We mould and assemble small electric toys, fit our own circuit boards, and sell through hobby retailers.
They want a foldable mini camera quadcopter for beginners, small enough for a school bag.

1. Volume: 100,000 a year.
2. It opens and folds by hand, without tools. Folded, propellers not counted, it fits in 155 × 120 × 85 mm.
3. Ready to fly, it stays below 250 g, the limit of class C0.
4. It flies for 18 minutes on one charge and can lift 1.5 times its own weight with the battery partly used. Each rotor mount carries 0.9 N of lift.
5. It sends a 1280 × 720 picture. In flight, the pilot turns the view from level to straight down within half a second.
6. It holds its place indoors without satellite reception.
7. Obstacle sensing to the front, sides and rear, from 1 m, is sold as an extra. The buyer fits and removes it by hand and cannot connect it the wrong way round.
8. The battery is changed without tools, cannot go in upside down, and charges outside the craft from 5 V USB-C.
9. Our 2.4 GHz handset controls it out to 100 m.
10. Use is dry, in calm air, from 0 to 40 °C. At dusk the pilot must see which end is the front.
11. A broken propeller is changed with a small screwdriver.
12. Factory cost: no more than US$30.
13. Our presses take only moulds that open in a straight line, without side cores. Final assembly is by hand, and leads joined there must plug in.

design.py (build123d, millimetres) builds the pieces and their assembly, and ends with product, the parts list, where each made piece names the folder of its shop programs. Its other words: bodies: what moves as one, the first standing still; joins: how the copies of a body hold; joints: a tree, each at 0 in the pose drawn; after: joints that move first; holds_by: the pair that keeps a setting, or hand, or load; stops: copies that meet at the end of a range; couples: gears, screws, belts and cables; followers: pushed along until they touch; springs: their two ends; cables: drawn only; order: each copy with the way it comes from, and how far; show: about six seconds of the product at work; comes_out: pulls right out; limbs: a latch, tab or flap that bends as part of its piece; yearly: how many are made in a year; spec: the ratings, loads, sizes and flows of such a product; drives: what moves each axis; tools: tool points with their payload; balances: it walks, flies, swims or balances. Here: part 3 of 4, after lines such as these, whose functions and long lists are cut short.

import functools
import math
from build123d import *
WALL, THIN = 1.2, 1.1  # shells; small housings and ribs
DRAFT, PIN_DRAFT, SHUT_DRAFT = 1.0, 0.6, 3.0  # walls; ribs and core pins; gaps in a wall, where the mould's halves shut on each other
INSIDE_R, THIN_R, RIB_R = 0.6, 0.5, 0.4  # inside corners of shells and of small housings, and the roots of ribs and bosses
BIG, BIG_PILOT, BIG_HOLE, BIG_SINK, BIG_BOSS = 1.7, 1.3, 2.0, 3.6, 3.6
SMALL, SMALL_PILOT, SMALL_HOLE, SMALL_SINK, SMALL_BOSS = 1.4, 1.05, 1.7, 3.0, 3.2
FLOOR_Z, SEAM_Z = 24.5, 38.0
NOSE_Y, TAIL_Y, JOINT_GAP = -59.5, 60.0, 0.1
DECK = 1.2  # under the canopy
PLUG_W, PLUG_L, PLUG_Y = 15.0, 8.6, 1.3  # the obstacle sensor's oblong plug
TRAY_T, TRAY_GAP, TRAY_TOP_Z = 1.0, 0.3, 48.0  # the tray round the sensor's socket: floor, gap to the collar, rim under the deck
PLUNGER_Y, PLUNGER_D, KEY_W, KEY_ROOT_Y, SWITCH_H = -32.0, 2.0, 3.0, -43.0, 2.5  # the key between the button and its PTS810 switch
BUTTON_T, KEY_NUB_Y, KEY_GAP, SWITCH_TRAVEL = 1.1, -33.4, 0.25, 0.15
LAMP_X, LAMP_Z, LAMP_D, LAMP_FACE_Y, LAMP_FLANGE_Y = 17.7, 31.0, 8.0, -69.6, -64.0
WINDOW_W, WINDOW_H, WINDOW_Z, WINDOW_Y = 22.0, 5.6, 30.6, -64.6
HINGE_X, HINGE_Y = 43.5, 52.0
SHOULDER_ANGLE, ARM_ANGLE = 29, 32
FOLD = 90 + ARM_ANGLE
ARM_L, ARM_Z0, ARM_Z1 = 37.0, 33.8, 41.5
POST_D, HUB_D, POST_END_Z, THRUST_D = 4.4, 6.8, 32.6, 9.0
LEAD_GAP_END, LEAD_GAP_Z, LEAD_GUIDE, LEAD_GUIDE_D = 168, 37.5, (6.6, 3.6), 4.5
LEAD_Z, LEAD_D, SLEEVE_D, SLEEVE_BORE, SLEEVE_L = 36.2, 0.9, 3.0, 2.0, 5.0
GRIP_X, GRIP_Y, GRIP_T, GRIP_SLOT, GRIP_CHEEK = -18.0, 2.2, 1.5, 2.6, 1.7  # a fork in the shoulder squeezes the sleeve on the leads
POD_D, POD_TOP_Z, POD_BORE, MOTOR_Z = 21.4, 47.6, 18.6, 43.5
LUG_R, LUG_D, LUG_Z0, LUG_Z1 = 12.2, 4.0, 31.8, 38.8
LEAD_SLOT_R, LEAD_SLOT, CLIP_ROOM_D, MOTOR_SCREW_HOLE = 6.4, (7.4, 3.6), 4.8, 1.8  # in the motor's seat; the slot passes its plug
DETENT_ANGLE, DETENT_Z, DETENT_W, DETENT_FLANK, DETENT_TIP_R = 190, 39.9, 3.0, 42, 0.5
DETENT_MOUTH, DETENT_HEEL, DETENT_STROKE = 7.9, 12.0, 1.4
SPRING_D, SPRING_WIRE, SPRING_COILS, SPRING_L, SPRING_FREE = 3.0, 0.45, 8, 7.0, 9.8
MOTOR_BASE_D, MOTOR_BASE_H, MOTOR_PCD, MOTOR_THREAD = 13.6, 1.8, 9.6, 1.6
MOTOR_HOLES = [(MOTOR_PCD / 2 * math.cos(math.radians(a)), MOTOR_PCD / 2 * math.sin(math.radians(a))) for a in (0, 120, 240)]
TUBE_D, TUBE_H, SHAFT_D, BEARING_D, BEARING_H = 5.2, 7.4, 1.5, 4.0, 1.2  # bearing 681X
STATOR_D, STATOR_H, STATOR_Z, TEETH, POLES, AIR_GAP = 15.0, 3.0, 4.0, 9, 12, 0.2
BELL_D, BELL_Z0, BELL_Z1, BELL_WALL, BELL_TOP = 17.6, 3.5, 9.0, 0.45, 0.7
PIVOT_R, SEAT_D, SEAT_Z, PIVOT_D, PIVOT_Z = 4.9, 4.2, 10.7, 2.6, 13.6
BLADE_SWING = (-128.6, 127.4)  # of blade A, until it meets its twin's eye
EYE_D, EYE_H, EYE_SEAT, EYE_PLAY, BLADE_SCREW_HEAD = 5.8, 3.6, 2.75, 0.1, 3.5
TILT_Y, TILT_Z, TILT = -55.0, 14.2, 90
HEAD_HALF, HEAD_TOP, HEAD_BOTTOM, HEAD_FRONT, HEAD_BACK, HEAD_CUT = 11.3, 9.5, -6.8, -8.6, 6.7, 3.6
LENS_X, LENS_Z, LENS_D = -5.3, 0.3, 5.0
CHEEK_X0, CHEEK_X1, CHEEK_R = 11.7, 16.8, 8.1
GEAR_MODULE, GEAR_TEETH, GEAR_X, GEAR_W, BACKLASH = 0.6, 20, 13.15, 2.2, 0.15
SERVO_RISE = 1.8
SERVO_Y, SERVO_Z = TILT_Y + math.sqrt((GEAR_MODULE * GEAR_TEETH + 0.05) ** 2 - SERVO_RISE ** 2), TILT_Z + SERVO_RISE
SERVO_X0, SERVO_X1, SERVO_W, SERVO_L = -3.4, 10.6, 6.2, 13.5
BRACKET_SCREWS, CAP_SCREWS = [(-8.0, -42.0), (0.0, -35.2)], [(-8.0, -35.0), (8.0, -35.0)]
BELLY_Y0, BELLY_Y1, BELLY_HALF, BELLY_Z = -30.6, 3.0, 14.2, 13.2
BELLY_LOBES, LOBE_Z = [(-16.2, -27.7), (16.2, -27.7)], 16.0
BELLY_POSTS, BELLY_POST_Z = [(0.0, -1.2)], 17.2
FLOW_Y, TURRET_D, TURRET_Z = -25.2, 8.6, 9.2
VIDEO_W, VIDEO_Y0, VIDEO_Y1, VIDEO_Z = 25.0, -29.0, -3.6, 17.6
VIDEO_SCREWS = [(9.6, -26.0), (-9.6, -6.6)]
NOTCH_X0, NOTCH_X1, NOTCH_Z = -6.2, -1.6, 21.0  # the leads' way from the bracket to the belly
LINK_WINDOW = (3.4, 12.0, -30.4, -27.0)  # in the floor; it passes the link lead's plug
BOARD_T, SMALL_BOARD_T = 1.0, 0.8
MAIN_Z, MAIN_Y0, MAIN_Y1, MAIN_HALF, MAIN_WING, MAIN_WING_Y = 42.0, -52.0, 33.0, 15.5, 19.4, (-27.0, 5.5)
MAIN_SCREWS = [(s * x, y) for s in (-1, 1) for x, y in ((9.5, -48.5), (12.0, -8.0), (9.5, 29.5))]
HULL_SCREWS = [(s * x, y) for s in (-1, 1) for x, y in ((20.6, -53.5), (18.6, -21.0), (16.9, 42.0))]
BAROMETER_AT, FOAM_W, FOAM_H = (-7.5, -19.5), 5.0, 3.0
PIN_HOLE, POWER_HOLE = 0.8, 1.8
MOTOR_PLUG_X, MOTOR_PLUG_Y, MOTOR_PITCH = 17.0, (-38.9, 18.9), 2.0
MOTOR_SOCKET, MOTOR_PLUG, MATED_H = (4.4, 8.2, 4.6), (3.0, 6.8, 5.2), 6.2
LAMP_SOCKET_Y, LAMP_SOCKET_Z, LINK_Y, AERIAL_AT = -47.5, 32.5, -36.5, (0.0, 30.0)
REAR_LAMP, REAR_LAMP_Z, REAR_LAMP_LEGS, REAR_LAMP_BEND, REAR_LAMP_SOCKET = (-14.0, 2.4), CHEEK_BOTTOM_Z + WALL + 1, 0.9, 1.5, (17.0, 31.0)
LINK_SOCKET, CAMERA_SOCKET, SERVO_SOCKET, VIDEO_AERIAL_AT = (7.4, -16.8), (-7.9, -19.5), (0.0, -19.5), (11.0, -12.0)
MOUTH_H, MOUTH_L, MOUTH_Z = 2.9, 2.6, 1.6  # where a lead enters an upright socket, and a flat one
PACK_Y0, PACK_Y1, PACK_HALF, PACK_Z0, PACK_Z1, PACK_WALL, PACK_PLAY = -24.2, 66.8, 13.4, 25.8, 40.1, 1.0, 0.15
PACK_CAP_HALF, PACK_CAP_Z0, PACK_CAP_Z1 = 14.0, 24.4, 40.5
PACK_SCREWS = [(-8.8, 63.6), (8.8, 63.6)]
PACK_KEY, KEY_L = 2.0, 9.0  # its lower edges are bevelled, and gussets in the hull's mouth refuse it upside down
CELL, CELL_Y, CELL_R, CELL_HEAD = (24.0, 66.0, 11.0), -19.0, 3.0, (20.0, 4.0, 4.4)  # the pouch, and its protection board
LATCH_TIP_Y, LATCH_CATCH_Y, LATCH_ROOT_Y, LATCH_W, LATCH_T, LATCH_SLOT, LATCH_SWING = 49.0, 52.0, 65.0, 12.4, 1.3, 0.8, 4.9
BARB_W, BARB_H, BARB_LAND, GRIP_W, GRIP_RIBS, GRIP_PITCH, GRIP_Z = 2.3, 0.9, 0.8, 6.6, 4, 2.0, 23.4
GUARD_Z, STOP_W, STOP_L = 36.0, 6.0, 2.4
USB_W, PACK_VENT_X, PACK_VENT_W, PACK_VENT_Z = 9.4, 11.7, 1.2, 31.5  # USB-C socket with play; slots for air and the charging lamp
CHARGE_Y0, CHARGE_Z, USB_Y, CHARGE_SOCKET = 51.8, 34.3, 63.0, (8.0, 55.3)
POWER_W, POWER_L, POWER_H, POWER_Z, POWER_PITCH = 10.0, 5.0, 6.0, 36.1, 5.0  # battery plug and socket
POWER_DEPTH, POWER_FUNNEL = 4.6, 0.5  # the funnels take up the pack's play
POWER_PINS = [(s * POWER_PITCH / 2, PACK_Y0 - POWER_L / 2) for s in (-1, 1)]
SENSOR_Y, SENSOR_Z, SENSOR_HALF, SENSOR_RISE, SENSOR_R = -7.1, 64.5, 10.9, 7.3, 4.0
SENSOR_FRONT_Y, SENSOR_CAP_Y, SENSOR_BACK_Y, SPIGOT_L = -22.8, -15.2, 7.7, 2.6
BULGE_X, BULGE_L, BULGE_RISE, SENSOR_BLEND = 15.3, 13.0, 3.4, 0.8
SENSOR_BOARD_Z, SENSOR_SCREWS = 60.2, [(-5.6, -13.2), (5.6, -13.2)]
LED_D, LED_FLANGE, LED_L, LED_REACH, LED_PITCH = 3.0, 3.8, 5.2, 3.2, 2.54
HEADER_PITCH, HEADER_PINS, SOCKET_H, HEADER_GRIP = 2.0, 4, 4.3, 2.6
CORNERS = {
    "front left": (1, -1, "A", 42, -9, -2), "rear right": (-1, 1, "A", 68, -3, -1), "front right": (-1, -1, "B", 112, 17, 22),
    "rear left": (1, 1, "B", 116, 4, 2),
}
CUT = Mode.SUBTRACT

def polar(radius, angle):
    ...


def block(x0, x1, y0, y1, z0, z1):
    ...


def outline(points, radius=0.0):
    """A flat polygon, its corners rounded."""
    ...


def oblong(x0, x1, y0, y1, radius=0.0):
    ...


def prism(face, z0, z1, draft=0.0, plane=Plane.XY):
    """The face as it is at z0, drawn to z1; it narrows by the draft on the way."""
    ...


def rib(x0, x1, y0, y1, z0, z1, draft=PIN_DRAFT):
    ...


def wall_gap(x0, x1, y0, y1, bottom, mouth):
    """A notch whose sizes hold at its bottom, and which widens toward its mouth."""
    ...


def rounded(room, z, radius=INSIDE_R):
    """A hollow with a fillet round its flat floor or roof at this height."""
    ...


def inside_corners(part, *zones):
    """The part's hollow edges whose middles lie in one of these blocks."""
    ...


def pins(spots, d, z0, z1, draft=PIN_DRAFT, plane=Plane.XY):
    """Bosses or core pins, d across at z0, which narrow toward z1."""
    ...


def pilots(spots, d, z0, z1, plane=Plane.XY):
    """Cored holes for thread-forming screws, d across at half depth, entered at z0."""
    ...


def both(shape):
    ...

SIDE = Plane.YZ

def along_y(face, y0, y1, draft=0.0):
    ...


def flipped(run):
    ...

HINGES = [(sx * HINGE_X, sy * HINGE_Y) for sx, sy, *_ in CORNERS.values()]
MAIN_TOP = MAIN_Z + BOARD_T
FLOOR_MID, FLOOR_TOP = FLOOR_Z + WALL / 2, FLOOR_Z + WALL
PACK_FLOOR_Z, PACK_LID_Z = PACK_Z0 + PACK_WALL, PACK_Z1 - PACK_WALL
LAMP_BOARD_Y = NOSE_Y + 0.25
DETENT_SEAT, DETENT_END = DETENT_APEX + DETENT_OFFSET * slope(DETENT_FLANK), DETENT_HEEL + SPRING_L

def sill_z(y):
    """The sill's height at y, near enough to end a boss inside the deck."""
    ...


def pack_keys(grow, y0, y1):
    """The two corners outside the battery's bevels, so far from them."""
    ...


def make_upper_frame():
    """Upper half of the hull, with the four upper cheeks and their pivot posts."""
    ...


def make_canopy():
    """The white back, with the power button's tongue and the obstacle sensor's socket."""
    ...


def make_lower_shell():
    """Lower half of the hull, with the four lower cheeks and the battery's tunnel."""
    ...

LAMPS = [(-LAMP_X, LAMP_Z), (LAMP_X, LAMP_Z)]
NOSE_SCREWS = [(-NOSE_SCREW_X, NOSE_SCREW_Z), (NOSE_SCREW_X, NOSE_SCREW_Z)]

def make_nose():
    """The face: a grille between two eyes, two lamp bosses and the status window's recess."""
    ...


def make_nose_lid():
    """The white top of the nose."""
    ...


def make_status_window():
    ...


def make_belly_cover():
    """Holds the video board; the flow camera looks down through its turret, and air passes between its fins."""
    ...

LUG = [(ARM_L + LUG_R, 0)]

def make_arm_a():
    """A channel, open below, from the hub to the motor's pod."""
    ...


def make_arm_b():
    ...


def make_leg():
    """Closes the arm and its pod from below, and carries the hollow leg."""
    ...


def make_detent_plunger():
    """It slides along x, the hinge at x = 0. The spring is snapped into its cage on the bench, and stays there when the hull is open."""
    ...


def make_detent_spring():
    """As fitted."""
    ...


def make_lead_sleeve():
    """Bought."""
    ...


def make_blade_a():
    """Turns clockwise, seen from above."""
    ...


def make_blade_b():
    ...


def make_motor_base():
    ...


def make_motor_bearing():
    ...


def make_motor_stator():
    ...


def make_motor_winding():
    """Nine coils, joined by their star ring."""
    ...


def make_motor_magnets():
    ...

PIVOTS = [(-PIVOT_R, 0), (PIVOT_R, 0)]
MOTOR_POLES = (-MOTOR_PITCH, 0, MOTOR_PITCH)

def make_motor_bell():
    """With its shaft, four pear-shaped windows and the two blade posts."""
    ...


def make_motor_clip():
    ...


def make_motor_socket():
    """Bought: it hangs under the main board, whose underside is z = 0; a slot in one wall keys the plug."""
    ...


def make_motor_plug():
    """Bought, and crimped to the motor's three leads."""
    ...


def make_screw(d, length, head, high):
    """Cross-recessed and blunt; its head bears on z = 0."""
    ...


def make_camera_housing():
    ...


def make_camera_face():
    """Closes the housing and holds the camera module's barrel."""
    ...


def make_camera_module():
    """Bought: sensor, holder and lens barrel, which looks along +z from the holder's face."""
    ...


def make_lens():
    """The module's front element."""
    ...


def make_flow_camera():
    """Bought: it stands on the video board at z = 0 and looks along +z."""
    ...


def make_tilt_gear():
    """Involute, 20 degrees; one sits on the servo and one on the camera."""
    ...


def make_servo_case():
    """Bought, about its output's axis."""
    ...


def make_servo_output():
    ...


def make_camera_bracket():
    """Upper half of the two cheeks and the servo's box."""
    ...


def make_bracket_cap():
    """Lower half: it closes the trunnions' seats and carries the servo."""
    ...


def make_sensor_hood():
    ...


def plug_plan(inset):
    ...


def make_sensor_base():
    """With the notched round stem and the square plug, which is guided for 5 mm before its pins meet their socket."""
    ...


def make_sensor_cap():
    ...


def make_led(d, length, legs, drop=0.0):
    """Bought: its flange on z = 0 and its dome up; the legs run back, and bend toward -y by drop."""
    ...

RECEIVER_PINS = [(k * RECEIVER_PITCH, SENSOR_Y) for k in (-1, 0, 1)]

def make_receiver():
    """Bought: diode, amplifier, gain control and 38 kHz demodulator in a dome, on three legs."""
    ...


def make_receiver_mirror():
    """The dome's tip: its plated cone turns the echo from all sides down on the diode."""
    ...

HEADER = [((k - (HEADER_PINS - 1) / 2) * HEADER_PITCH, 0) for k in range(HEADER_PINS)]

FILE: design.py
def make_stacker():
    """Bought: long pins under the sensor's board, whose underside is z = 0."""
    with BuildPart() as stacker:
        reach = SENSOR_BOARD_Z - MAIN_TOP - SOCKET_H
        add([block(-4, 4, -1, 1, z - 1.5, z) for z in (0, 1.6 - reach)])
        add([block(x - 0.25, x + 0.25, -0.25, 0.25, -reach - HEADER_GRIP, 1.5) for x, _ in HEADER])
    return stacker.part


def make_socket_tray():
    """It covers the board under the sensor's opening and walls in the collar, so that nothing that falls in reaches a conductor."""
    floor = MAIN_TOP + TRAY_T
    with BuildPart() as tray:
        add(prism(plug_plan(-2 * THIN - TRAY_GAP), TRAY_TOP_Z, MAIN_TOP, PIN_DRAFT))
        add(rounded(prism(plug_plan(-THIN - TRAY_GAP), TRAY_TOP_Z, floor, PIN_DRAFT), floor, RIB_R), mode=CUT)
        add(rib(-4.15, 4.15, PLUG_Y - 1.15, PLUG_Y + 1.15, floor + 0.1, MAIN_TOP - 0.1), mode=CUT)
    return tray.part


def make_pin_socket():
    with BuildPart() as socket:
        add(block(-4, 4, -1, 1, 0, SOCKET_H))
        add([block(x - 0.25, x + 0.25, -0.25, 0.25, -2.0, 0) for x, _ in HEADER])
        add([block(x - 0.27, x + 0.27, -0.27, 0.27, 0.3, SOCKET_H) for x, _ in HEADER], mode=CUT)
        add([rib(x - 0.7, x + 0.7, -0.7, 0.7, SOCKET_H, SOCKET_H - 0.6, 40) for x, _ in HEADER], mode=CUT)
    return socket.part


# Battery

PACK_CAP_Y = TAIL_Y + JOINT_GAP


def pack_room(inset, top):
    room = prism(oblong(-PACK_HALF + inset, PACK_HALF - inset, PACK_Y0 + inset, PACK_Y1 - inset), top, PACK_Z0 + inset, PIN_DRAFT)
    return room.cut(*pack_keys(-inset, PACK_Y0, PACK_CAP_Y + inset))


def cap_rooms(inset, top):
    """The end cap's hollow, on both sides of the latch."""
    x = LATCH_W / 2 + LATCH_SLOT + inset
    plan = oblong(x, PACK_CAP_HALF - inset, PACK_CAP_Y + inset, PACK_Y1 - inset)
    return both(prism(plan.fillet_2d(INSIDE_R, plan.vertices().group_by(Axis.X)[-1]), top, PACK_CAP_Z0 + inset, PIN_DRAFT))


def latch_slots():
    """Round the tongue, and under its root in the end cap."""
    half = LATCH_W / 2
    around = block(-half - LATCH_SLOT, half + LATCH_SLOT, LATCH_TIP_Y - LATCH_SLOT, LATCH_ROOT_Y, PACK_CAP_Z0 - 1, PACK_FLOOR_Z + INSIDE_R)
    return around - block(-half, half, LATCH_TIP_Y, LATCH_ROOT_Y, PACK_Z0, 60)


def pack_notches():
    """For the power socket in front; behind, for the USB-C socket and for air."""
    back = [(0, USB_W, CHARGE_Z + SMALL_BOARD_T - 0.1), (-PACK_VENT_X, PACK_VENT_W, PACK_VENT_Z), (PACK_VENT_X, PACK_VENT_W, PACK_VENT_Z)]
    return [
        wall_gap(-POWER_W / 2 - 0.02, POWER_W / 2 + 0.02, PACK_Y0 - 1, PACK_Y0 + 2, POWER_Z - POWER_H / 2, PACK_LID_Z + 0.5),
        *(wall_gap(x - wide / 2, x + wide / 2, PACK_Y1 - 1.5, PACK_Y1 + 1, z, PACK_LID_Z + 0.5) for x, wide, z in back),
    ]


def make_battery_case():
    """The latch is a tongue in its floor, behind the cell, with two barbs and a ribbed grip that a finger presses from below."""
    half, cell_end = LATCH_W / 2, CELL_Y + CELL[1]
    with BuildPart() as case:
        add(prism(oblong(-PACK_HALF, PACK_HALF, PACK_Y0, PACK_CAP_Y + 1, 1), PACK_LID_Z, PACK_Z0, PIN_DRAFT))
        add(pack_keys(0, PACK_Y0 - 1, PACK_Y1), mode=CUT)
        add(prism(oblong(-PACK_CAP_HALF, PACK_CAP_HALF, PACK_CAP_Y, PACK_Y1, 0.4), PACK_LID_Z, PACK_CAP_Z0, PIN_DRAFT))
        corners = [rounded(one, PACK_CAP_Z0 + PACK_WALL, RIB_R) for one in cap_rooms(PACK_WALL, PACK_LID_Z)]
        room = pack_room(PACK_WALL, PACK_LID_Z).solid()
        room = room.fillet(INSIDE_R, [edge for edge in room.edges() if edge.length > CELL[1] and edge.center().Z < PACK_FLOOR_Z + PACK_KEY])
        room = room.fillet(THIN_R, room.faces().sort_by(Axis.Y)[0].edges().sort_by(Axis.Z)[:-1])
        add([room, *corners, *pack_notches()], mode=CUT)
        # A wall between the cell and the latch
        within = pack_room(PACK_WALL / 2, PACK_LID_Z)
        add(rib(-PACK_HALF, PACK_HALF, cell_end, LATCH_TIP_Y - LATCH_SLOT - 0.05, PACK_Z0, GUARD_Z) & within)
        fillet(inside_corners(case.part, block(-PACK_HALF, PACK_HALF, cell_end + 0.7, LATCH_TIP_Y, PACK_Z0, GUARD_Z - 1)), RIB_R)
        add(latch_slots(), mode=CUT)
        add(block(-half, half, LATCH_TIP_Y, PACK_Y1 - PACK_WALL / 2, PACK_Z0, PACK_Z0 + LATCH_T))
        fillet(inside_corners(case.part, block(-half, half, LATCH_ROOT_Y + 0.5, PACK_Y1, PACK_Z0 + 1.1, PACK_Z0 + 2)), THIN_R)
        crest = PACK_Z0 - BARB_H
        barb = outline([(LATCH_TIP_Y, PACK_Z0), (LATCH_CATCH_Y - BARB_LAND, crest), (LATCH_CATCH_Y, crest), (LATCH_CATCH_Y, PACK_Z0)])
        add(both(prism(barb, half - BARB_W, half, plane=SIDE)))
        ribs = [LATCH_TIP_Y + 0.3 + k * GRIP_PITCH for k in range(GRIP_RIBS)]
        add([rib(-GRIP_W / 2, GRIP_W / 2, y, y + PACK_WALL, PACK_Z0, GRIP_Z, DRAFT) for y in ribs])
        # Ribs before the cell's shoulders, and the lid's screw bosses
        add(both(rib(CELL_HEAD[0] / 2 + 0.3, PACK_HALF, CELL_Y - 1.3, CELL_Y - 0.1, PACK_Z0, GUARD_Z) & within))
        add(pins(PACK_SCREWS, SMALL_BOSS + 0.2, PACK_CAP_Z0 + 0.6, CHARGE_Z))
        add([rib(x - 1.3, x + 1.3, y, PACK_Y1 - 0.6, PACK_CAP_Z0 + 0.6, CHARGE_Z - 0.1) for x, y in PACK_SCREWS])
        add(pilots(PACK_SCREWS, SMALL_PILOT, CHARGE_Z, CHARGE_Z - 7), mode=CUT)
    return case.part


def make_battery_lid():
    with BuildPart() as lid:
        add(prism(oblong(-PACK_HALF, PACK_HALF, PACK_Y0, PACK_CAP_Y + 1, 1), PACK_LID_Z, PACK_Z1, DRAFT))
        add(prism(oblong(-PACK_CAP_HALF, PACK_CAP_HALF, PACK_CAP_Y, PACK_Y1, 0.4), PACK_LID_Z, PACK_CAP_Z1, DRAFT))
        # Tabs that centre it in the case, props behind the socket's flange, and sleeves down to the charge board
        tab_x = PACK_HALF - PACK_WALL - 0.05
        for y in (PACK_Y0 + 1.3, PACK_CAP_Y - 2.6):
            add(both(rib(tab_x - THIN, tab_x, y, y + 2.2, PACK_LID_Z, PACK_LID_Z - 1.5)))
        add(both(rib(POWER_W / 2 + 0.1, POWER_W / 2 + 0.1 + THIN, PACK_Y0 + PACK_WALL + 1, CELL_Y - 0.3, PACK_LID_Z, POWER_Z - 2)))
        add(pins(PACK_SCREWS, 4.2, PACK_LID_Z, CHARGE_Z + SMALL_BOARD_T))
        # The leg that stops the latch
        stop = PACK_Z0 + LATCH_T + (LATCH_ROOT_Y - LATCH_TIP_Y) * math.sin(math.radians(LATCH_SWING))
        add(rib(-STOP_W / 2, STOP_W / 2, LATCH_TIP_Y - 0.3, LATCH_TIP_Y + 0.9, PACK_LID_Z, stop))
        add(rib(-0.6, 0.6, LATCH_TIP_Y, LATCH_TIP_Y + STOP_L, PACK_LID_Z, stop + 0.1))
        add(pins(PACK_SCREWS, SMALL_SINK, PACK_CAP_Z1, PACK_LID_Z + 0.2, 0), mode=CUT)
        add(pins(PACK_SCREWS, SMALL_HOLE, PACK_CAP_Z1, CHARGE_Z, 0), mode=CUT)
    return lid.part


POWER_TAILS = [(x, PACK_Y0 + 3.2) for x, _ in POWER_PINS]


def make_cell():
    """Bought: it is taped to the case's floor, and has 1.3 mm to swell above. The socket is soldered into the board at its head."""
    (wide, long, thick), (head_w, head_l, head_h) = CELL, CELL_HEAD
    top = POWER_Z - POWER_H / 2
    with BuildPart() as cell:
        add(block(-wide / 2, wide / 2, CELL_Y, CELL_Y + long, PACK_FLOOR_Z, PACK_FLOOR_Z + thick))
        fillet(cell.edges().filter_by(Axis.Y), CELL_R)
        add(block(-head_w / 2, head_w / 2, CELL_Y - head_l, CELL_Y, top - head_h, top))
        add(pins(POWER_TAILS, POWER_HOLE, top, top - 2.2, 0), mode=CUT)
    return cell.part


def make_power_socket():
    """Bought: in the battery's front wall, its mouth at y = 0; its two tails point down."""
    with BuildPart() as socket:
        add(block(-POWER_W / 2, POWER_W / 2, 0, POWER_DEPTH, -POWER_H / 2, POWER_H / 2))
        add(block(-POWER_W / 2 - 1, POWER_W / 2 + 1, PACK_WALL + 0.1, PACK_WALL + 0.95, -POWER_H / 2, POWER_H / 2))
        add(pins([(x, y - PACK_Y0) for x, y in POWER_TAILS], 1.6, -POWER_H / 2, -POWER_H / 2 - 2, 0))
        for x, _ in POWER_PINS:
            add(block(x - 0.32, x + 0.32, 0, 4, -1.6, 1.6), mode=CUT)
            add(along_y(oblong(x - 0.32 - POWER_FUNNEL, x + 0.32 + POWER_FUNNEL, -1.6 - POWER_FUNNEL, 1.6 + POWER_FUNNEL), 0, 1, 30), mode=CUT)
    return socket.part


def make_power_plug():
    """Bought: two blades in a block under the main board; its groove takes the bulkhead, which bears the battery's push."""
    top = MAIN_Z - POWER_Z
    with BuildPart() as plug:
        add(block(-POWER_W / 2, POWER_W / 2, -POWER_L, -0.05, -POWER_H / 2, top))
        add([block(-POWER_W / 2 - 1, POWER_W / 2 + 1, y, y + 1, -POWER_H / 2, POWER_H / 2) for y in (-1.05, -3.65)])
        for x, y in POWER_PINS:
            add([block(x - 0.3, x + 0.3, -1, 3.1, -1.5, 1.5), along_y(oblong(x - 0.3, x + 0.3, -1.5, 1.5), 3.1, 3.6, 22)])
            add(pins([(x, y - PACK_Y0)], 1.6, top, top + BOARD_T + 0.8, 0))
    return plug.part


# Boards

MAIN_SIDE = [
    (MAIN_HALF, MAIN_Y0), (MAIN_WING, MAIN_Y0 + 4), (MAIN_WING, MAIN_WING_Y[0]), (MAIN_HALF, MAIN_WING_Y[0] + 4),
    (MAIN_HALF, MAIN_WING_Y[1] - 4), (MAIN_WING, MAIN_WING_Y[1]), (MAIN_WING, MAIN_Y1),
]
MAIN_OUTLINE = MAIN_SIDE + flipped(MAIN_SIDE)
VIDEO_OUTLINE = [(-VIDEO_W / 2, VIDEO_Y0), (VIDEO_W / 2, VIDEO_Y0), (VIDEO_W / 2, VIDEO_Y1), (-VIDEO_W / 2, VIDEO_Y1)]
SENSOR_OUTLINE = [(-7.9, -17.4), (7.9, -17.4), (7.9, -13.0), (8.7, -12.2), (8.7, 6.2), (-8.7, 6.2), (-8.7, -12.2), (-7.9, -13.0)]
CHARGE_OUTLINE = [(-11.8, CHARGE_Y0), (11.8, CHARGE_Y0), (11.8, PACK_Y1 - 1.2), (-11.8, PACK_Y1 - 1.2)]
LAMP_OUTLINE = [(-21.0, 27.6), (21.0, 27.6), (21.0, 39.4), (-21.0, 39.4)]
# Emitters: where the flange is, and the way that it looks
EMITTERS = [
    ((0, SENSOR_FRONT_Y + LED_L - 0.8), 270), ((BULGE_X + 0.4 - LED_L, SENSOR_Y), 0), ((0, SENSOR_BACK_Y + 0.3 - LED_L), 90),
    ((LED_L - BULGE_X - 0.4, SENSOR_Y), 180),
]


def led_holes(x, y, angle=90):
    return [(x + dx, y + dy) for dx, dy in (polar(LED_PITCH / 2, angle - 90), polar(LED_PITCH / 2, angle + 90))]


def emitter_foot(at, angle):
    dx, dy = polar(LED_REACH, angle)
    return at[0] - dx, at[1] - dy


def make_board(corners, thick, *holes):
    with BuildPart() as board:
        with BuildSketch():
            Polygon(*corners, align=None)
            for d, spots in holes:
                with Locations(*spots):
                    Circle(d / 2, mode=CUT)
        extrude(amount=thick, dir=(0, 0, 1))
    return board.part


PLUG_PINS = [(x, PLUG_Y) for x, _ in HEADER]
MOTOR_SOCKETS = {name: (sx * MOTOR_PLUG_X, MOTOR_PLUG_Y[sy > 0]) for name, (sx, sy, *_) in CORNERS.items()}
MOTOR_PADS = {name: [(x, y - math.copysign(1, y) * pole) for pole in MOTOR_POLES] for name, (x, y) in MOTOR_SOCKETS.items()}


def make_main_board():
    return make_board(MAIN_OUTLINE, BOARD_T, (BIG_HOLE, MAIN_SCREWS), (PIN_HOLE, sum(MOTOR_PADS.values(), PLUG_PINS)), (POWER_HOLE, POWER_PINS))


def make_foam():
    """Bought: it keeps the rotors' wash off the barometer."""
    with BuildPart() as foam:
        Box(FOAM_W, FOAM_W, FOAM_H, align=(Align.CENTER, Align.CENTER, Align.MIN))
        Box(FOAM_W - 1.8, FOAM_W - 1.8, FOAM_H - 1.2, align=(Align.CENTER, Align.CENTER, Align.MIN), mode=CUT)
    return foam.part


def make_video_board():
    return make_board(VIDEO_OUTLINE, SMALL_BOARD_T, (SMALL_HOLE, VIDEO_SCREWS))


def make_sensor_board():
    leds = [hole for at, angle in EMITTERS for hole in led_holes(*emitter_foot(at, angle), angle)] + RECEIVER_PINS
    return make_board(SENSOR_OUTLINE, SMALL_BOARD_T, (SMALL_HOLE, SENSOR_SCREWS), (PIN_HOLE, PLUG_PINS + leds))


def make_charge_board():
    return make_board(CHARGE_OUTLINE, SMALL_BOARD_T, (SMALL_HOLE, PACK_SCREWS))


def make_lamp_board():
    return make_board(LAMP_OUTLINE, SMALL_BOARD_T, (BIG_HOLE, NOSE_SCREWS), (PIN_HOLE, [hole for spot in LAMPS for hole in led_holes(*spot)]))


# Places

ARMS = {name: Pos(sx * HINGE_X, sy * HINGE_Y) * Rot(0, 0, 90 - sx * (90 - sy * ARM_ANGLE)) for name, (sx, sy, *_) in CORNERS.items()}
MOTORS = {name: arm * Pos(ARM_L, 0, MOTOR_Z) for name, arm in ARMS.items()}
ROTORS = {name: Pos(motor.position) * Rot(0, 0, CORNERS[name][3]) for name, motor in MOTORS.items()}
POSTS = {name: [rotor * Rot(0, 0, 180 * k) * Pos(PIVOT_R, 0) * Rot(0, 0, CORNERS[name][4 + k]) for k in (0, 1)] for name, rotor in ROTORS.items()}
HAND = {name: 1 if corner[2] == "A" else -1 for name, corner in CORNERS.items()}
DETENTS = {name: arm * Pos(0, 0, DETENT_Z) * Rot(0, 0, HAND[name] * DETENT_ANGLE) for name, arm in ARMS.items()}
HEAD, SERVO = Pos(0, TILT_Y, TILT_Z), Pos(0, SERVO_Y, SERVO_Z)
MESH = math.degrees(math.asin(SERVO_RISE / (GEAR_MODULE * GEAR_TEETH)))
UP, FORWARD, BACKWARD, OUTWARD = Rot(180, 0, 0), Rot(90, 0, 0), Rot(-90, 0, 0), Rot(0, 90, 0)
LENS = HEAD * Pos(LENS_X, HEAD_FRONT, LENS_Z) * FORWARD
REAR_LAMPS = {
    name: ARMS[name] * Pos(REAR_LAMP[0], HAND[name] * REAR_LAMP[1], REAR_LAMP_Z) * Rot(0, 0, 90) * UP
    for name, corner in CORNERS.items() if corner[1] > 0
}


def of_hand(hand):
    return [name for name in CORNERS if CORNERS[name][2] == hand]


def from_below(spots, z):
    return [Pos(x, y, z) * UP for x, y in spots]


if __name__ == "__main__":
    arm_a, arm_b, leg, blade_a, blade_b = make_arm_a(), make_arm_b(), make_leg(), make_blade_a(), make_blade_b()
    plunger, spring, sleeve = make_detent_plunger(), make_detent_spring(), make_lead_sleeve()
    base, bearing, stator, winding = make_motor_base(), make_motor_bearing(), make_motor_stator(), make_motor_winding()
    magnets, bell, clip = make_motor_magnets(), make_motor_bell(), make_motor_clip()
    motor_socket, motor_plug = make_motor_socket(), make_motor_plug()
    gear, lamp = make_tilt_gear(), make_led(LED_D, LED_L, LAMP_BOARD_Y - LAMP_FLANGE_Y + 0.4)
    emitter = make_led(LED_D, LED_L, LED_REACH, SENSOR_Z - SENSOR_BOARD_Z + 0.7)
    rear_lamp = make_led(LED_D, LED_L, REAR_LAMP_LEGS, REAR_LAMP_BEND)
    screw_6, screw_8 = make_screw(BIG, 6, 3.2, 1.4), make_screw(BIG, 8, 3.2, 1.4)
    screw_4, screw_5, pack_screw = (make_screw(SMALL, length, 2.7, 1.15) for length in (4, 5, 8))
    motor_screw, blade_screw = make_screw(MOTOR_THREAD, 3, 3.2, 1.3), make_screw(MOTOR_THREAD, 3.5, BLADE_SCREW_HEAD, 0.8)
    assembly = Compound(children=[
        Pos() * make_upper_frame(),  # Upper frame-1
        Pos() * make_canopy(),  # Canopy-1
        Pos() * make_lower_shell(),  # Lower shell-1
        *[place * rear_lamp for place in REAR_LAMPS.values()],  # Rear lamp
        Pos() * make_nose(),  # Nose-1
        Pos() * make_nose_lid(),  # Nose lid-1
        Pos(0, WINDOW_Y, WINDOW_Z) * FORWARD * make_status_window(),  # Status window-1
        Pos(0, LAMP_BOARD_Y, 0) * FORWARD * make_lamp_board(),  # Lamp board-1
        *[Pos(x, LAMP_FLANGE_Y, z) * FORWARD * lamp for x, z in LAMPS],  # Lamp
        *[Pos(x, LAMP_BOARD_Y + WALL, z) * BACKWARD * screw_6 for x, z in NOSE_SCREWS],  # Nose screw
        Pos(0, 0, MAIN_Z) * make_main_board(),  # Main board-1
        Pos(0, PLUG_Y, MAIN_TOP) * make_pin_socket(),  # Sensor socket-1
        Pos(*BAROMETER_AT, MAIN_TOP) * make_foam(),  # Barometer foam-1
        Pos() * make_socket_tray(),  # Socket tray-1
        *[place * screw_8 for place in from_below(MAIN_SCREWS, MAIN_Z)],  # Board screw
        *[place * screw_6 for place in from_below(HULL_SCREWS, SEAM_Z - WALL)],  # Hull screw
        *[place * screw_8 for place in from_below(HINGES, POST_END_Z - WALL)],  # Hinge screw
        Pos(0, PACK_Y0, POWER_Z) * make_power_plug(),  # Power plug-1
        *[Pos(*at, MAIN_Z) * motor_socket for at in MOTOR_SOCKETS.values()],  # Motor socket
        *[Pos(*at, MAIN_Z) * motor_plug for at in MOTOR_SOCKETS.values()],  # Motor plug
        *[ARMS[name] * arm_a for name in of_hand("A")],  # Arm A
        *[ARMS[name] * arm_b for name in of_hand("B")],  # Arm B
        *[arm * leg for arm in ARMS.values()],  # Leg
        *[arm * from_below(LUG, LUG_Z0)[0] * screw_5 for arm in ARMS.values()],  # Leg screw
        *[detent * plunger for detent in DETENTS.values()],  # Detent plunger
        *[detent * Pos(DETENT_HEEL, 0) * OUTWARD * spring for detent in DETENTS.values()],  # Detent spring
        *[arm * Pos(GRIP_X - SLEEVE_L / 2, HAND[name] * GRIP_Y, LEAD_Z) * OUTWARD * sleeve for name, arm in ARMS.items()],  # Lead sleeve
        *[motor * base for motor in MOTORS.values()],  # Motor base
        *[motor * stator for motor in MOTORS.values()],  # Motor stator
        *[motor * winding for motor in MOTORS.values()],  # Motor winding
        *[motor * Pos(0, 0, z) * bearing for motor in MOTORS.values() for z in (0, TUBE_H - BEARING_H)],  # Motor bearing
        *[rotor * bell for rotor in ROTORS.values()],  # Motor bell
        *[rotor * magnets for rotor in ROTORS.values()],  # Motor magnets
        *[rotor * clip for rotor in ROTORS.values()],  # Motor clip
        *[motor * place * motor_screw for motor in MOTORS.values() for place in from_below(MOTOR_HOLES, -WALL)],  # Motor screw
        *[post * Pos(0, 0, SEAT_Z + EYE_PLAY / 2) * blade_a for name in of_hand("A") for post in POSTS[name]],  # Blade A
        *[post * Pos(0, 0, SEAT_Z + EYE_PLAY / 2) * blade_b for name in of_hand("B") for post in POSTS[name]],  # Blade B
        *[post * Pos(0, 0, PIVOT_Z) * blade_screw for posts in POSTS.values() for post in posts],  # Blade screw
        Pos() * make_camera_bracket(),  # Camera bracket-1
        Pos() * make_bracket_cap(),  # Bracket cap-1
        *[place * screw_6 for place in from_below(BRACKET_SCREWS, FLOOR_Z - THIN)],  # Bracket screw
        *[place * screw_5 for place in from_below(CAP_SCREWS, TILT_Z)],  # Cap screw
        HEAD * make_camera_housing(),  # Camera housing-1
        HEAD * make_camera_face(),  # Camera face-1
        LENS * make_camera_module(),  # Camera module-1
        LENS * make_lens(),  # Camera lens-1
        SERVO * make_servo_case(),  # Servo case-1
        SERVO * Rot(2 * MESH + 180 / GEAR_TEETH, 0, 0) * make_servo_output(),  # Servo output-1
        HEAD * Pos(GEAR_X, 0, 0) * gear,  # Tilt gear-1
        SERVO * Rot(2 * MESH + 180 / GEAR_TEETH, 0, 0) * Pos(GEAR_X, 0, 0) * gear,  # Tilt gear-2
        Pos() * make_belly_cover(),  # Belly cover-1
        *[place * screw_6 for place in from_below(BELLY_LOBES, FLOOR_Z - WALL) + from_below(BELLY_POSTS, BELLY_POST_Z - WALL)],  # Belly screw
        Pos(0, 0, VIDEO_Z) * make_video_board(),  # Video board-1
        Pos(0, FLOW_Y, VIDEO_Z) * UP * make_flow_camera(),  # Flow camera-1
        *[Pos(x, y, VIDEO_Z + SMALL_BOARD_T) * screw_4 for x, y in VIDEO_SCREWS],  # Video screw
        Pos() * make_sensor_base(),  # Sensor base-1
        Pos() * make_sensor_hood(),  # Sensor hood-1
        Pos() * make_sensor_cap(),  # Sensor cap-1
        Pos(0, 0, SENSOR_BOARD_Z) * make_sensor_board(),  # Sensor board-1
        Pos(0, PLUG_Y, SENSOR_BOARD_Z) * make_stacker(),  # Sensor pins-1

        *[Pos(*at, SENSOR_Z) * Rot(0, 0, angle + 90) * FORWARD * emitter for at, angle in EMITTERS],  # Emitter
        Pos() * make_receiver(),  # Receiver-1
        Pos() * make_receiver_mirror(),  # Receiver mirror-1
        *[place * screw_5 for place in from_below(SENSOR_SCREWS, SENSOR_BOARD_Z - THIN)],  # Sensor screw
        Pos() * make_battery_case(),  # Battery case-1
        Pos() * make_battery_lid(),  # Battery lid-1
        Pos() * make_cell(),  # Cell-1
        Pos(0, 0, CHARGE_Z) * make_charge_board(),  # Charge board-1
        Pos(0, PACK_Y0, POWER_Z) * make_power_socket(),  # Power socket-1
        *[Pos(x, y, PACK_LID_Z + 0.2) * pack_screw for x, y in PACK_SCREWS],  # Battery screw
    ])


def moulded(name, material="ABS", finish="#26272b plastic", **more):
    return {name: {"folder": name.lower().replace(" ", "_"), "material": material, "finish": finish, **more}}


def board(name):
    return {name: {"folder": name.lower().replace(" ", "_"), "material": "FR4", "finish": "green"}}


def bought(name, what, material, finish, grams, **more):
    return {name: {"bought": what, "material": material, "finish": finish, "grams": grams, **more}}


def screws(size, *names):
    return {name: {"bought": size} for name in names}


def copies(name, count, first=1):
    return [f"{name}-{k}" for k in range(first, first + count)]


def tapped(spots, z0, z1):
    return [{"male": False, "d": MOTOR_THREAD, "pitch": 0.35, "from": [x, y, z0], "to": [x, y, z1]} for x, y in spots]


def spot(place, x=0.0, y=0.0, z=0.0):
    return [round(v, 3) for v in (place * Pos(x, y, z)).position]


MOTOR = "brushless outrunner motor 1503, 3300 KV, 0.23 ohm, 3.7 V, 5 A, with two blade posts"
RECEIVER = "infrared receiver 38 kHz with gain control, 2.7 to 5.5 V, 5 mm dome with a cone mirror for all-round view, three legs"
MOTOR_CONNECTOR = "wire-to-board connector, 3 poles, 2 mm pitch, 3 A, keyed"
SERVO_UNIT = "micro servo 2 g, 3.7 V, plastic gears, 0.012 N m"
CAMERA = "camera module 1280 x 720, 3.3 V, 0.2 W, with lens and lead"
WHITE, SMOKE = "#eef0f6 plastic", "#7d716e plastic"
ABOVE, BELOW, AHEAD, BEHIND = [0, 0, 1], [0, 0, -1], [0, -1, 0], [0, 1, 0]

pieces = {
    **moulded("Upper frame"), **moulded("Canopy", finish=WHITE), **moulded("Lower shell"), **moulded("Nose"), **moulded("Nose lid", finish=WHITE),
    **moulded("Status window", "PC", "#0b1626 plastic"), **moulded("Belly cover"), **moulded("Socket tray"),
    **moulded("Arm A"), **moulded("Arm B"), **moulded("Leg"), **moulded("Detent plunger", "acetal (POM)"),
    "Detent spring": {"folder": "detent_spring", "material": "stainless steel 304", "finish": "steel"},
    **moulded("Blade A", "PA6", SMOKE), **moulded("Blade B", "PA6", SMOKE),
    **moulded("Camera bracket"), **moulded("Bracket cap"), **moulded("Camera housing"), **moulded("Camera face"),
    **moulded("Tilt gear", "acetal (POM)", "white plastic"),
    **moulded("Sensor base"), **moulded("Sensor hood"), **moulded("Sensor cap"), **moulded("Battery case", "ABS V0"),
    **moulded("Battery lid", "ABS V0"),
    **board("Main board"), **board("Video board"), **board("Sensor board"), **board("Charge board"), **board("Lamp board"),
    **bought("Motor base", MOTOR, "aluminium", "aluminium", 0.65, threads=tapped(MOTOR_HOLES, 0, MOTOR_BASE_H)),
    **bought("Motor stator", MOTOR, "silicon steel", "blackened steel", 1.75),
    **bought("Motor winding", MOTOR, "copper", "copper", 1.4),
    **bought("Motor bearing", MOTOR, "bearing steel", "steel", 0.1),
    **bought("Motor bell", MOTOR, "nickel-plated steel", "nickel", 2.55, threads=tapped(PIVOTS, PIVOT_Z, BELL_Z1)),
    **bought("Motor magnets", MOTOR, "neodymium", "steel", 0.8),
    **bought("Motor clip", MOTOR, "spring steel", "blackened steel", 0.011),
    **bought("Servo case", SERVO_UNIT, "ABS", "#1c2f6b plastic", 1.9), **bought("Servo output", SERVO_UNIT, "acetal", "white plastic", 0.1),
    **bought("Camera module", CAMERA, "LCP", "black plastic", 0.7), **bought("Camera lens", CAMERA, "glass", "#b0305a plastic", 0.005),
    **bought("Flow camera", "optical flow camera module, 3.3 V, 0.1 W, surface mount", "LCP", "black plastic", 0.5),
    **bought("Lamp", "white LED 3 mm, 20 mA", "epoxy", "clear", 0.12),
    **bought("Rear lamp", "red LED 3 mm, diffused, 20 mA, formed legs, with plugged lead", "epoxy", "#c01818 plastic", 0.12),
    **bought("Emitter", "infrared LED 3 mm, 940 nm, 100 mA, pulsed, 0.01 W mean, formed legs", "epoxy", "#101018 plastic", 0.12),
    **bought("Receiver", RECEIVER, "epoxy", "#08080c plastic", 0.3), **bought("Receiver mirror", RECEIVER, "epoxy", "#08080c plastic", 0.025),
    **bought("Motor socket", f"{MOTOR_CONNECTOR}, socket", "brass and PA6", "white plastic", 0.2),
    **bought("Motor plug", f"{MOTOR_CONNECTOR}, plug", "brass and PA6", "white plastic", 0.2),
    **bought("Sensor pins", "board stacker 1x4, 2 mm pitch, 18 mm", "brass and PBT", "black plastic", 0.25),
    **bought("Sensor socket", "board socket for a stacker, 4 poles, 2 mm pitch", "PBT", "black plastic", 0.1),
    **bought("Barometer foam", "open-cell foam cap for a barometer, 5 x 5 x 3, self-adhesive", "foam", "black foam", 0.004),
    **bought("Lead sleeve", "silicone cable sleeve 2 x 3, 5 long", "silicone", "black rubber", 0.023),
    **bought("Power plug", "battery blade connector, 2 poles, 20 A, plug", "brass and PA6", "black plastic", 0.7),
    **bought("Power socket", "battery blade connector, 2 poles, 20 A, socket", "brass and PA6", "black plastic", 0.7),
    **bought(
        "Cell",  # a size made for such packs
        "lithium polymer pouch cell 11 x 24 x 70, 3.7 V, 1800 mAh, 10 C, with protection board (17 A trip), thermistor and charging lead",
        "foil pouch, lithium polymer", "silver foil", 36,
    ),
    **screws("TAPPING 1.7x6", "Nose screw", "Hull screw", "Bracket screw", "Belly screw"), **screws("TAPPING 1.7x8", "Board screw", "Hinge screw"),
    **screws("TAPPING 1.4x4", "Video screw"), **screws("TAPPING 1.4x5", "Leg screw", "Cap screw", "Sensor screw"),
    **screws("TAPPING 1.4x8", "Battery screw"),
    **bought(
        "Motor screw", "pan head screw M1.6 x 3, cross recess, with locking patch", "steel", "zinc steel", 0.1,
        threads=[{"male": True, "d": MOTOR_THREAD, "pitch": 0.35, "from": [0, 0, 0], "to": [0, 0, -3]}],
    ),
    **bought(
        "Blade screw", "wafer head screw M1.6 x 3.5, cross recess, with locking patch", "steel", "steel", 0.12,
        threads=[{"male": True, "d": MOTOR_THREAD, "pitch": 0.35, "from": [0, 0, 0], "to": [0, 0, -3.5]}],
    ),
}

PACK = ["Battery case-1", "Battery lid-1", "Cell-1", "Charge board-1", "Power socket-1", *copies("Battery screw", 2)]
bodies = {
    "hull": ["Upper frame-1"], "camera": ["Camera housing-1", "Camera face-1", "Camera module-1", "Camera lens-1", "Tilt gear-1"],
    "pinion": ["Servo output-1", "Tilt gear-2"], "battery": PACK,
}
joints, stops, drives, joins, followers, springs, arm_steps, blade_steps = ([] for _ in range(8))
STOWED = {}  # rotors and blades laid back, as they lie when the craft is folded
for k, (name, (sx, sy, hand, rotor_angle, *blade_angles)) in enumerate(CORNERS.items(), 1):
    twin = of_hand(hand).index(name)
    arm, pawl, blades = f"Arm {hand}-{twin + 1}", f"Detent plunger-{k}", copies(f"Blade {hand}", 2, 2 * twin + 1)
    detent, backward = DETENTS[name], [round(v, 4) for v in DETENTS[name].x_axis.direction]
    sideways = [round(v, 4) for v in detent.y_axis.direction]
    fixed = [f"Motor base-{k}", f"Motor stator-{k}", f"Motor winding-{k}", *copies("Motor bearing", 2, 2 * k - 1)]
    turning = [f"Motor bell-{k}", f"Motor magnets-{k}", f"Motor clip-{k}"]
    motor_screws, blade_screws = copies("Motor screw", 3, 3 * k - 2), copies("Blade screw", 2, 2 * k - 1)
    bodies |= {f"{name} arm": [arm, f"Leg-{k}", f"Leg screw-{k}", *fixed, *motor_screws], f"{name} bell": turning + blade_screws}
    bodies[f"{name} plunger"] = [pawl]
    # Folded, the blades trail aft; the front ones point outward, past the rear motors
    trail = 90 - sx * (55 if sy < 0 else 0)
    STOWED[f"{name} rotor"] = -HAND[name] * ((trail + 90 - rotor_angle - HAND[name] * FOLD + 180) % 360 - 180)
    for j, (blade, post, angle) in enumerate(zip(blades, POSTS[name], blade_angles), 1):
        bodies[f"{name} blade {j}"] = [blade]
        STOWED[f"{name} blade {j}"] = (-84 if j == 1 else 84) - angle
    joints += [
        {
            "name": f"{name} fold", "type": "hinge", "on": "hull", "moves": f"{name} arm", "at": spot(ARMS[name], z=SEAM_Z),
            "axis": [0, 0, HAND[name]], "range": [0, FOLD], "holds_by": [pawl, arm],
            "after": STOWED,  # no lock: the blades are laid back first so that they clear the sensor
        },
        {
            "name": f"{name} detent", "type": "slide", "on": "hull", "moves": f"{name} plunger", "at": spot(detent, DETENT_MOUTH + 2),
            "axis": backward, "range": [0, DETENT_STROKE],
        },
        {
            "name": f"{name} rotor", "type": "hinge", "on": f"{name} arm", "moves": f"{name} bell", "at": spot(MOTORS[name], z=STATOR_Z),
            "axis": [0, 0, -HAND[name]],
        },
        *({
            "name": f"{name} blade {j}", "type": "hinge", "on": f"{name} bell", "moves": f"{name} blade {j}", "at": spot(post, z=SEAT_Z + 1.5),
            "axis": ABOVE, "range": sorted(HAND[name] * end - angle for end in BLADE_SWING),
        }
          for j, (post, angle) in enumerate(zip(POSTS[name], blade_angles), 1)),
    ]
    stops += [{"joint": f"{name} fold", "at": at, "between": [arm, shell]} for at in (0, FOLD) for shell in ("Upper frame-1", "Lower shell-1")]
    stops += [{"joint": f"{name} detent", "at": at, "between": [pawl, other]} for at, other in ((0, arm), (DETENT_STROKE, "Upper frame-1"))]
    followers.append({"joint": f"{name} detent", "between": [pawl, arm], "toward": -1})
    springs.append({"copy": f"Detent spring-{k}", "from": ["hull", spot(detent, DETENT_END)], "to": [f"{name} plunger", spot(detent, DETENT_HEEL)]})
    # 2.9 mN m an ampere: 2.4 A lasting, 3.5 A at the peak; 12,200 rpm unloaded. A rotor hovers at 6,100 rpm and 1.6 A.
    # With 0.23 ohm in the winding, 0.09 in bridge and leads and 0.03 in the pack, it lifts 80 g at 3.7 V and 73 g at 3.5 V
    drives.append({"joint": f"{name} rotor", "by": [f"Motor stator-{k}", f"Motor magnets-{k}"], "rated": 0.007, "peak": 0.010, "speed": 73200})
    joins += [
        [f"Lead sleeve-{k}", "Upper frame-1", "press"], [f"Motor socket-{k}", "Main board-1", "solder"],
        [f"Motor plug-{k}", f"Motor socket-{k}", "press"],
    ]
    arm_steps += [
        {"group": f"{name} arm", "steps": [
            {"put": [arm]}, {"put": fixed + turning, "from": ABOVE, "travel": 12}, {"put": motor_screws, "from": BELOW, "travel": 16},
            {"put": [f"Leg-{k}"], "from": BELOW, "travel": 8}, {"put": [f"Leg screw-{k}"], "from": BELOW, "travel": 10}]},
        # The plunger drops into its channel with its spring caged; the arm then pushes it back by the cage's slack
        {"group": f"{name} detent", "steps": [{"put": [pawl]}, {"put": [f"Detent spring-{k}"], "from": sideways, "travel": 2 * SPRING_D}]},
        {"put": [f"@{name} detent"], "from": BELOW, "travel": 12},
        {"put": [f"@{name} arm"], "from": BELOW, "travel": 30},
        {"put": [f"Lead sleeve-{k}", f"Motor plug-{k}"], "from": BELOW, "travel": 8},  # both come on the motor's leads
    ]
    blade_steps += [{"put": blades, "from": ABOVE, "travel": 10}, {"put": blade_screws, "from": ABOVE, "travel": 8}]


def station(body, at, way, place=Pos()):
    """A point that a cable passes, and its direction there."""
    return [body, spot(place, *at), [round(v, 3) for v in (place * Pos(*way)).position - place.position]]


def cable(d, finish, *stations):
    return {"d": d, "finish": finish, "through": list(stations)}


def loom(d, colours, step, *stations):
    """Wires side by side, one step apart."""
    shifts = [Vector(step) * (k - (len(colours) - 1) / 2) for k in range(len(colours))]
    return [
        cable(d, f"{colour} rubber", *([body, spot(Pos(at), *shift), way] for body, at, way in stations))
        for colour, shift in zip(colours, shifts)
    ]


def mouth(socket):
    """Where a lead enters one of the video board's sockets."""
    return station("hull", (socket[0], socket[1] - MOUTH_L, VIDEO_TOP + MOUTH_Z), BEHIND)


def motor_lead(name, k):
    """From the winding down through the pod's floor, along the arm, between its guide and hub, and through the sleeve to the plug."""
    sx, sy, *_ = CORNERS[name]
    (x, y), beside, (aside, above) = MOTOR_PADS[name][k], 1.1 * (k - 1), polar(0.6 * LEAD_D, (240, 120, 0)[k])
    arm = lambda body, at, way: station(body, (at[0], HAND[name] * at[1], at[2]), (way[0], HAND[name] * way[1], way[2]), ARMS[name])
    z, inward, plug = LEAD_Z + above, (-1, 0, 0), MAIN_Z - MATED_H
    (guide_x, guide_y), radius = LEAD_GUIDE, LEAD_GUIDE_D / 2 + 1.05 - aside
    bend = 3.2 * LEAD_D + (k if sy > 0 else 0)
    if sy < 0:
        run = [station("hull", (x + sx * bend, y + 0.6 - 0.3 * k, plug - bend), (-sx, 0.2 * k - 0.4, 0))]
    else:
        run = [
            station("hull", (x + sx * (2 + k), y + 10 + k, plug - bend + 0.5 * k), (-sx * 0.4, -1, -0.3)),
            station("hull", (x, y + bend, plug - bend), AHEAD),
        ]
    return cable(
        LEAD_D, ("yellow rubber", "blue rubber", "red rubber")[k],
        arm(f"{name} arm", (ARM_L - LEAD_SLOT_R + 0.5, beside, MOTOR_Z + STATOR_Z - 0.9), (-0.3, 0, -1)),
        arm(f"{name} arm", (ARM_L - LEAD_SLOT_R, beside, MOTOR_Z - WALL), (-0.15, 0, -1)),
        arm(f"{name} arm", (ARM_L - 13, beside, z), inward), arm(f"{name} arm", (15, aside - 1.6, z), inward),
        arm(f"{name} arm", (guide_x, guide_y - radius, z), inward),
        arm(f"{name} arm", (guide_x + polar(radius, 209)[0], guide_y + polar(radius, 209)[1], z), (*polar(1, 119), 0)),
        *(arm("hull", (GRIP_X + end * SLEEVE_L / 2, GRIP_Y + aside, z), inward) for end in (1, -1)),
        *run, station("hull", (x, y, plug), ABOVE),
    )


def rear_lamp_lead(name, k):
    """From a rear lamp's legs, under the sleeve of the motor leads, to its socket under the main board."""
    (x, y), (socket_x, socket_y), side, z = REAR_LAMP, REAR_LAMP_SOCKET, k - 0.5, REAR_LAMP_Z + REAR_LAMP_LEGS
    arm = lambda at, way: station("hull", (at[0], HAND[name] * at[1], at[2]), (way[0], HAND[name] * way[1], way[2]), ARMS[name])
    return cable(
        0.6, ("red rubber", "black rubber")[k],
        arm((x - REAR_LAMP_BEND, y + side * LED_PITCH, z), (-1, 0, 0)), arm((-22, 1 + 0.8 * side, z), (-1, 0, 0)),
        arm((-28, 0.6 + 0.8 * side, z + 1.1), (-0.9, 0.4, 0.2)),
        station("hull", (CORNERS[name][0] * socket_x, socket_y - side, MAIN_Z - MOUTH_H), ABOVE),
    )


def charging_lead(k):
    """Plus, minus and thermistor: from the cell's head along its rounded edge, clear of its swelling, to the charge board's socket."""
    (x, y), (aside, above) = CHARGE_SOCKET, ((0, 0), (0, -0.65), (-0.65, 0))[k]
    edge = (PACK_HALF - PACK_WALL - 0.4 + aside, PACK_LID_Z - 0.4 + above)
    return cable(0.6, ("red rubber", "black rubber", "white rubber")[k], *(station("battery", *one) for one in (
        ((CELL_HEAD[0] / 2 - 1 - k, CELL_Y - 3.2, POWER_Z - POWER_H / 2), ABOVE), ((edge[0], CELL_Y + 1.5, edge[1]), BEHIND),
        ((edge[0], CELL_Y + CELL[1], edge[1]), BEHIND), ((x + 1 - k, y - MOUTH_L, CHARGE_Z + SMALL_BOARD_T + MOUTH_Z), BEHIND))))


VIDEO_TOP, WINDOW_MID_Y = VIDEO_Z + SMALL_BOARD_T, sum(LINK_WINDOW[2:]) / 2
# Rails and loads
# Battery, 3.7 V, 5 A mean and 14.7 A at the peak: cell (18 A), protection board (17 A trip), blade connector (20 A), two switches.
#   Only the button's controller lies before them. Holding the button 3 s opens the logic's switch, whatever the firmware does;
#   the drives' switch is closed only while the flight controller has power and arms it, and so opens with it.
# Drives' rail, 3.7 V: each motor by its own three-phase bridge, keyed plug and three 26 AWG leads; 3.5 A at the peak, 2.9 A rms a lead.
#   Sensorless, no brake. The bridges start a motor with half its rated torque for 0.5 s, so that the blades open without a kick.
# Fused rail, 3.7 V, 0.7 A, behind the logic's switch and a 1 A resettable fuse: nose lamps, 30 mA, by the lamp lead;
#   rear lamps, 30 mA, by their own two leads;
#   video board, 0.45 A, by the link lead, and from it the tilt servo, 0.15 A.
# 3.3 V on the main board, 0.15 A: controllers, inertial sensor, barometer, radio, and the obstacle sensor through its pins; all run down to 2.7 V.
# 3.3 V on the video board, 0.35 A, from a boost converter and a regulator: Wi-Fi controller, flow camera, and the front camera by its lead.
# USB-C, 5 V, 0.45 A: the pack's charger, by the charging lead.
# The small plugged leads are drawn along their shortest way; each is 25 mm longer, so that it is plugged with its cover off
cables = [
    *(motor_lead(name, k) for name in CORNERS for k in range(3)),
    *(charging_lead(k) for k in range(3)),
    *(rear_lamp_lead(name, k) for name in REAR_LAMPS for k in range(2)),
    # Lamp lead
    *loom(
        0.6, ("red", "white", "blue"), (1, 0, 0),
        station("hull", (0, LAMP_BOARD_Y + MOUTH_H, LAMP_SOCKET_Z), BEHIND), station("hull", (0, LAMP_SOCKET_Y, MAIN_Z - MOUTH_H), ABOVE),
    ),
    # Link lead, from the main board down to the video board
    *loom(
        0.7, ("red", "black", "white", "green"), (1, 0, 0),
        station("hull", (0, LINK_Y, MAIN_Z - MOUTH_H), BELOW), station("hull", (LINK_SOCKET[0], WINDOW_MID_Y, FLOOR_TOP), BELOW), mouth(LINK_SOCKET),
    ),
    # Servo lead
    *loom(
        0.6, ("orange", "red", "brown"), (0.8, 0, 0),
        station("hull", (SERVO_X0 + 1.0, SERVO_Y + SERVO_W / 2, NOTCH_Z - 0.5), BEHIND),
        station("hull", (NOTCH_X1 - 1.4, BELLY_Y0, NOTCH_Z - 0.5), BEHIND), mouth(SERVO_SOCKET),
    ),
    # The camera's two twisted pairs leave along its axis, so that tilting only twists them
    *loom(
        0.7, ("black", "grey"), (0, 0, 0.74),
        station("camera", (LENS_X, HEAD_FRONT + 3.6, LENS_Z), BEHIND, HEAD), station("camera", (1 - HEAD_HALF, 0, 0), (-1, 0, 0), HEAD),
        station("hull", (-GEAR_X - 0.3, 0, 0), (-1, 0, 0), HEAD), station("hull", (THIN - CHEEK_X1 - 0.2, 2.5, 0), BEHIND, HEAD),
        station("hull", (THIN + 1.2 - CHEEK_X1, 7.0, 0.6), (0.4, 1, 0.2), HEAD),
        station("hull", (1.5 - CHEEK_X0, SERVO_Y + 2.5, NOTCH_Z - 2.5), (1, 0.6, 0.3)), station("hull", (NOTCH_X0 + 1.1, -35, NOTCH_Z - 0.5), BEHIND),
        station("hull", (NOTCH_X0 + 1.1, BELLY_Y0 + 1, NOTCH_Z), BEHIND), mouth(CAMERA_SOCKET),
    ),
    # The two quarter-wave aerials
    cable(
        0.6, "grey rubber", station("hull", (*AERIAL_AT, MAIN_TOP), ABOVE),
        station("hull", (0, AERIAL_AT[1] + 2.4, MAIN_TOP + 2.4), BEHIND), station("hull", (0, TAIL_Y - 3, PACK_Z1 + 1.5), BEHIND),
    ),
    cable(
        0.6, "grey rubber", station("hull", (*VIDEO_AERIAL_AT, VIDEO_TOP), ABOVE),
        *(station("hull", (VIDEO_AERIAL_AT[0], y, z), way) for y, z, way in (
            (VIDEO_AERIAL_AT[1] - 4, FLOOR_Z - 1.8, AHEAD), (WINDOW_MID_Y + 3, FLOOR_Z - 1.8, AHEAD), (WINDOW_MID_Y, FLOOR_TOP, ABOVE),
            (WINDOW_MID_Y - 3, FLOOR_TOP + 3, AHEAD), (WINDOW_MID_Y - 8.4, FLOOR_TOP + 3, AHEAD))),
    ),
]

ALL_ROTORS = [f"{name} rotor" for name in CORNERS]
product = {
    "name": "Folding mini camera quadcopter",
    "yearly": 100000,
    "balances": True,
    "pieces": pieces,
    "bodies": bodies,
    "joins": joins + [
        ["Nose lid-1", "Nose-1", "glue"], ["Status window-1", "Nose-1", "glue"], *([lamp, "Lamp board-1", "solder"] for lamp in copies("Lamp", 2)),
        ["Barometer foam-1", "Main board-1", "glue"], ["Sensor socket-1", "Main board-1", "solder"], ["Power plug-1", "Main board-1", "solder"],
        ["Flow camera-1", "Video board-1", "solder"],
        ["Socket tray-1", "Main board-1", "glue"], *([lamp, "Lower shell-1", "glue"] for lamp in copies("Rear lamp", 2)),
        *([part, "Sensor board-1", "solder"] for part in [*copies("Emitter", 4), "Receiver-1", "Sensor pins-1"]),
        ["Sensor cap-1", "Sensor hood-1", "glue"], ["Sensor base-1", "Upper frame-1", "snap"],
        ["Camera lens-1", "Camera module-1", "glue"], ["Camera module-1", "Camera face-1", "glue"], ["Camera face-1", "Camera housing-1", "glue"],
        # The flats carry the gears' torque, and the cheek's wall keeps them on their shafts
        ["Tilt gear-1", "Camera housing-1", "press"], ["Tilt gear-2", "Servo output-1", "press"],
        ["Cell-1", "Battery case-1", "glue"],  # thin double-sided tape
        ["Power socket-1", "Cell-1", "solder"],
        ["Battery lid-1", "Battery case-1", "weld"],  # ultrasonic; the energy director melts flat and is left out
    ],
    "joints": joints + [
        {"name": "camera tilt", "type": "hinge", "on": "hull", "moves": "camera", "at": spot(HEAD), "axis": [1, 0, 0], "range": [0, TILT]},
        {"name": "servo", "type": "hinge", "on": "hull", "moves": "pinion", "at": spot(SERVO, SERVO_X1), "axis": [1, 0, 0]},
        {
            "name": "battery", "type": "slide", "on": "hull", "moves": "battery", "at": [0, TAIL_Y, POWER_Z], "axis": BEHIND,
            "range": [0, PACK_Y1 - PACK_Y0], "comes_out": True, "after": {"latch": LATCH_SWING}, "holds_by": ["Battery case-1", "Lower shell-1"],
        },
    ],
    "stops": stops + [{"joint": "latch", "at": LATCH_SWING, "between": ["latch", "Battery lid-1"]}],
    "couples": [{"follows": "servo", "drive": "camera tilt", "ratio": -1, "between": ["Tilt gear-2", "Tilt gear-1"]}],
    "drives": drives + [{"joint": "camera tilt", "by": ["Servo case-1", "Servo output-1"], "rated": 0.004, "peak": 0.012, "speed": 300}],
    "tools": [{"on": "Camera face-1", "at": spot(LENS), "payload_kg": 0}],
    "followers": followers,
    "springs": springs,
    "cables": cables,
    "limbs": [
        {
            "name": "latch", "of": "Battery case-1",
            "box": [[-LATCH_W / 2 - 0.2, LATCH_TIP_Y - 0.2, GRIP_Z - 1], [LATCH_W / 2 + 0.2, LATCH_ROOT_Y - 0.05, PACK_Z0 + LATCH_T + 0.2]],
            "at": [0, LATCH_ROOT_Y - 0.05, PACK_Z0 + LATCH_T / 2], "axis": [-1, 0, 0], "range": [0, LATCH_SWING],
        },
        {
            "name": "power key", "of": "Upper frame-1", "box": [[-KEY_W, KEY_ROOT_Y + 0.1, MAIN_TOP], [KEY_W, PLUNGER_Y + KEY_W, 52]],
            "at": [0, KEY_ROOT_Y + 0.1, sill_z(KEY_ROOT_Y) - DECK / 2], "axis": [-1, 0, 0],
            "range": [0, round(math.degrees((KEY_GAP + SWITCH_TRAVEL) / (PLUNGER_Y - KEY_ROOT_Y)), 1)],
        },
    ],
    "order": [
        {"put": ["Upper frame-1"]},
        {"group": "nose", "steps": [
            {"put": ["Nose-1"]}, {"put": ["Nose lid-1"], "from": ABOVE, "travel": 8}, {"put": ["Status window-1"], "from": AHEAD, "travel": 10},
            {"group": "lamps", "steps": [{"put": ["Lamp board-1"]}, {"put": copies("Lamp", 2), "from": AHEAD, "travel": 6}]},
            {"put": ["@lamps"], "from": BEHIND, "travel": 14}]},
        {"put": ["@nose"], "from": AHEAD, "travel": 10},
        {"put": copies("Nose screw", 2), "from": BEHIND, "travel": 8},
        {"put": ["Canopy-1"], "from": ABOVE, "travel": 12},
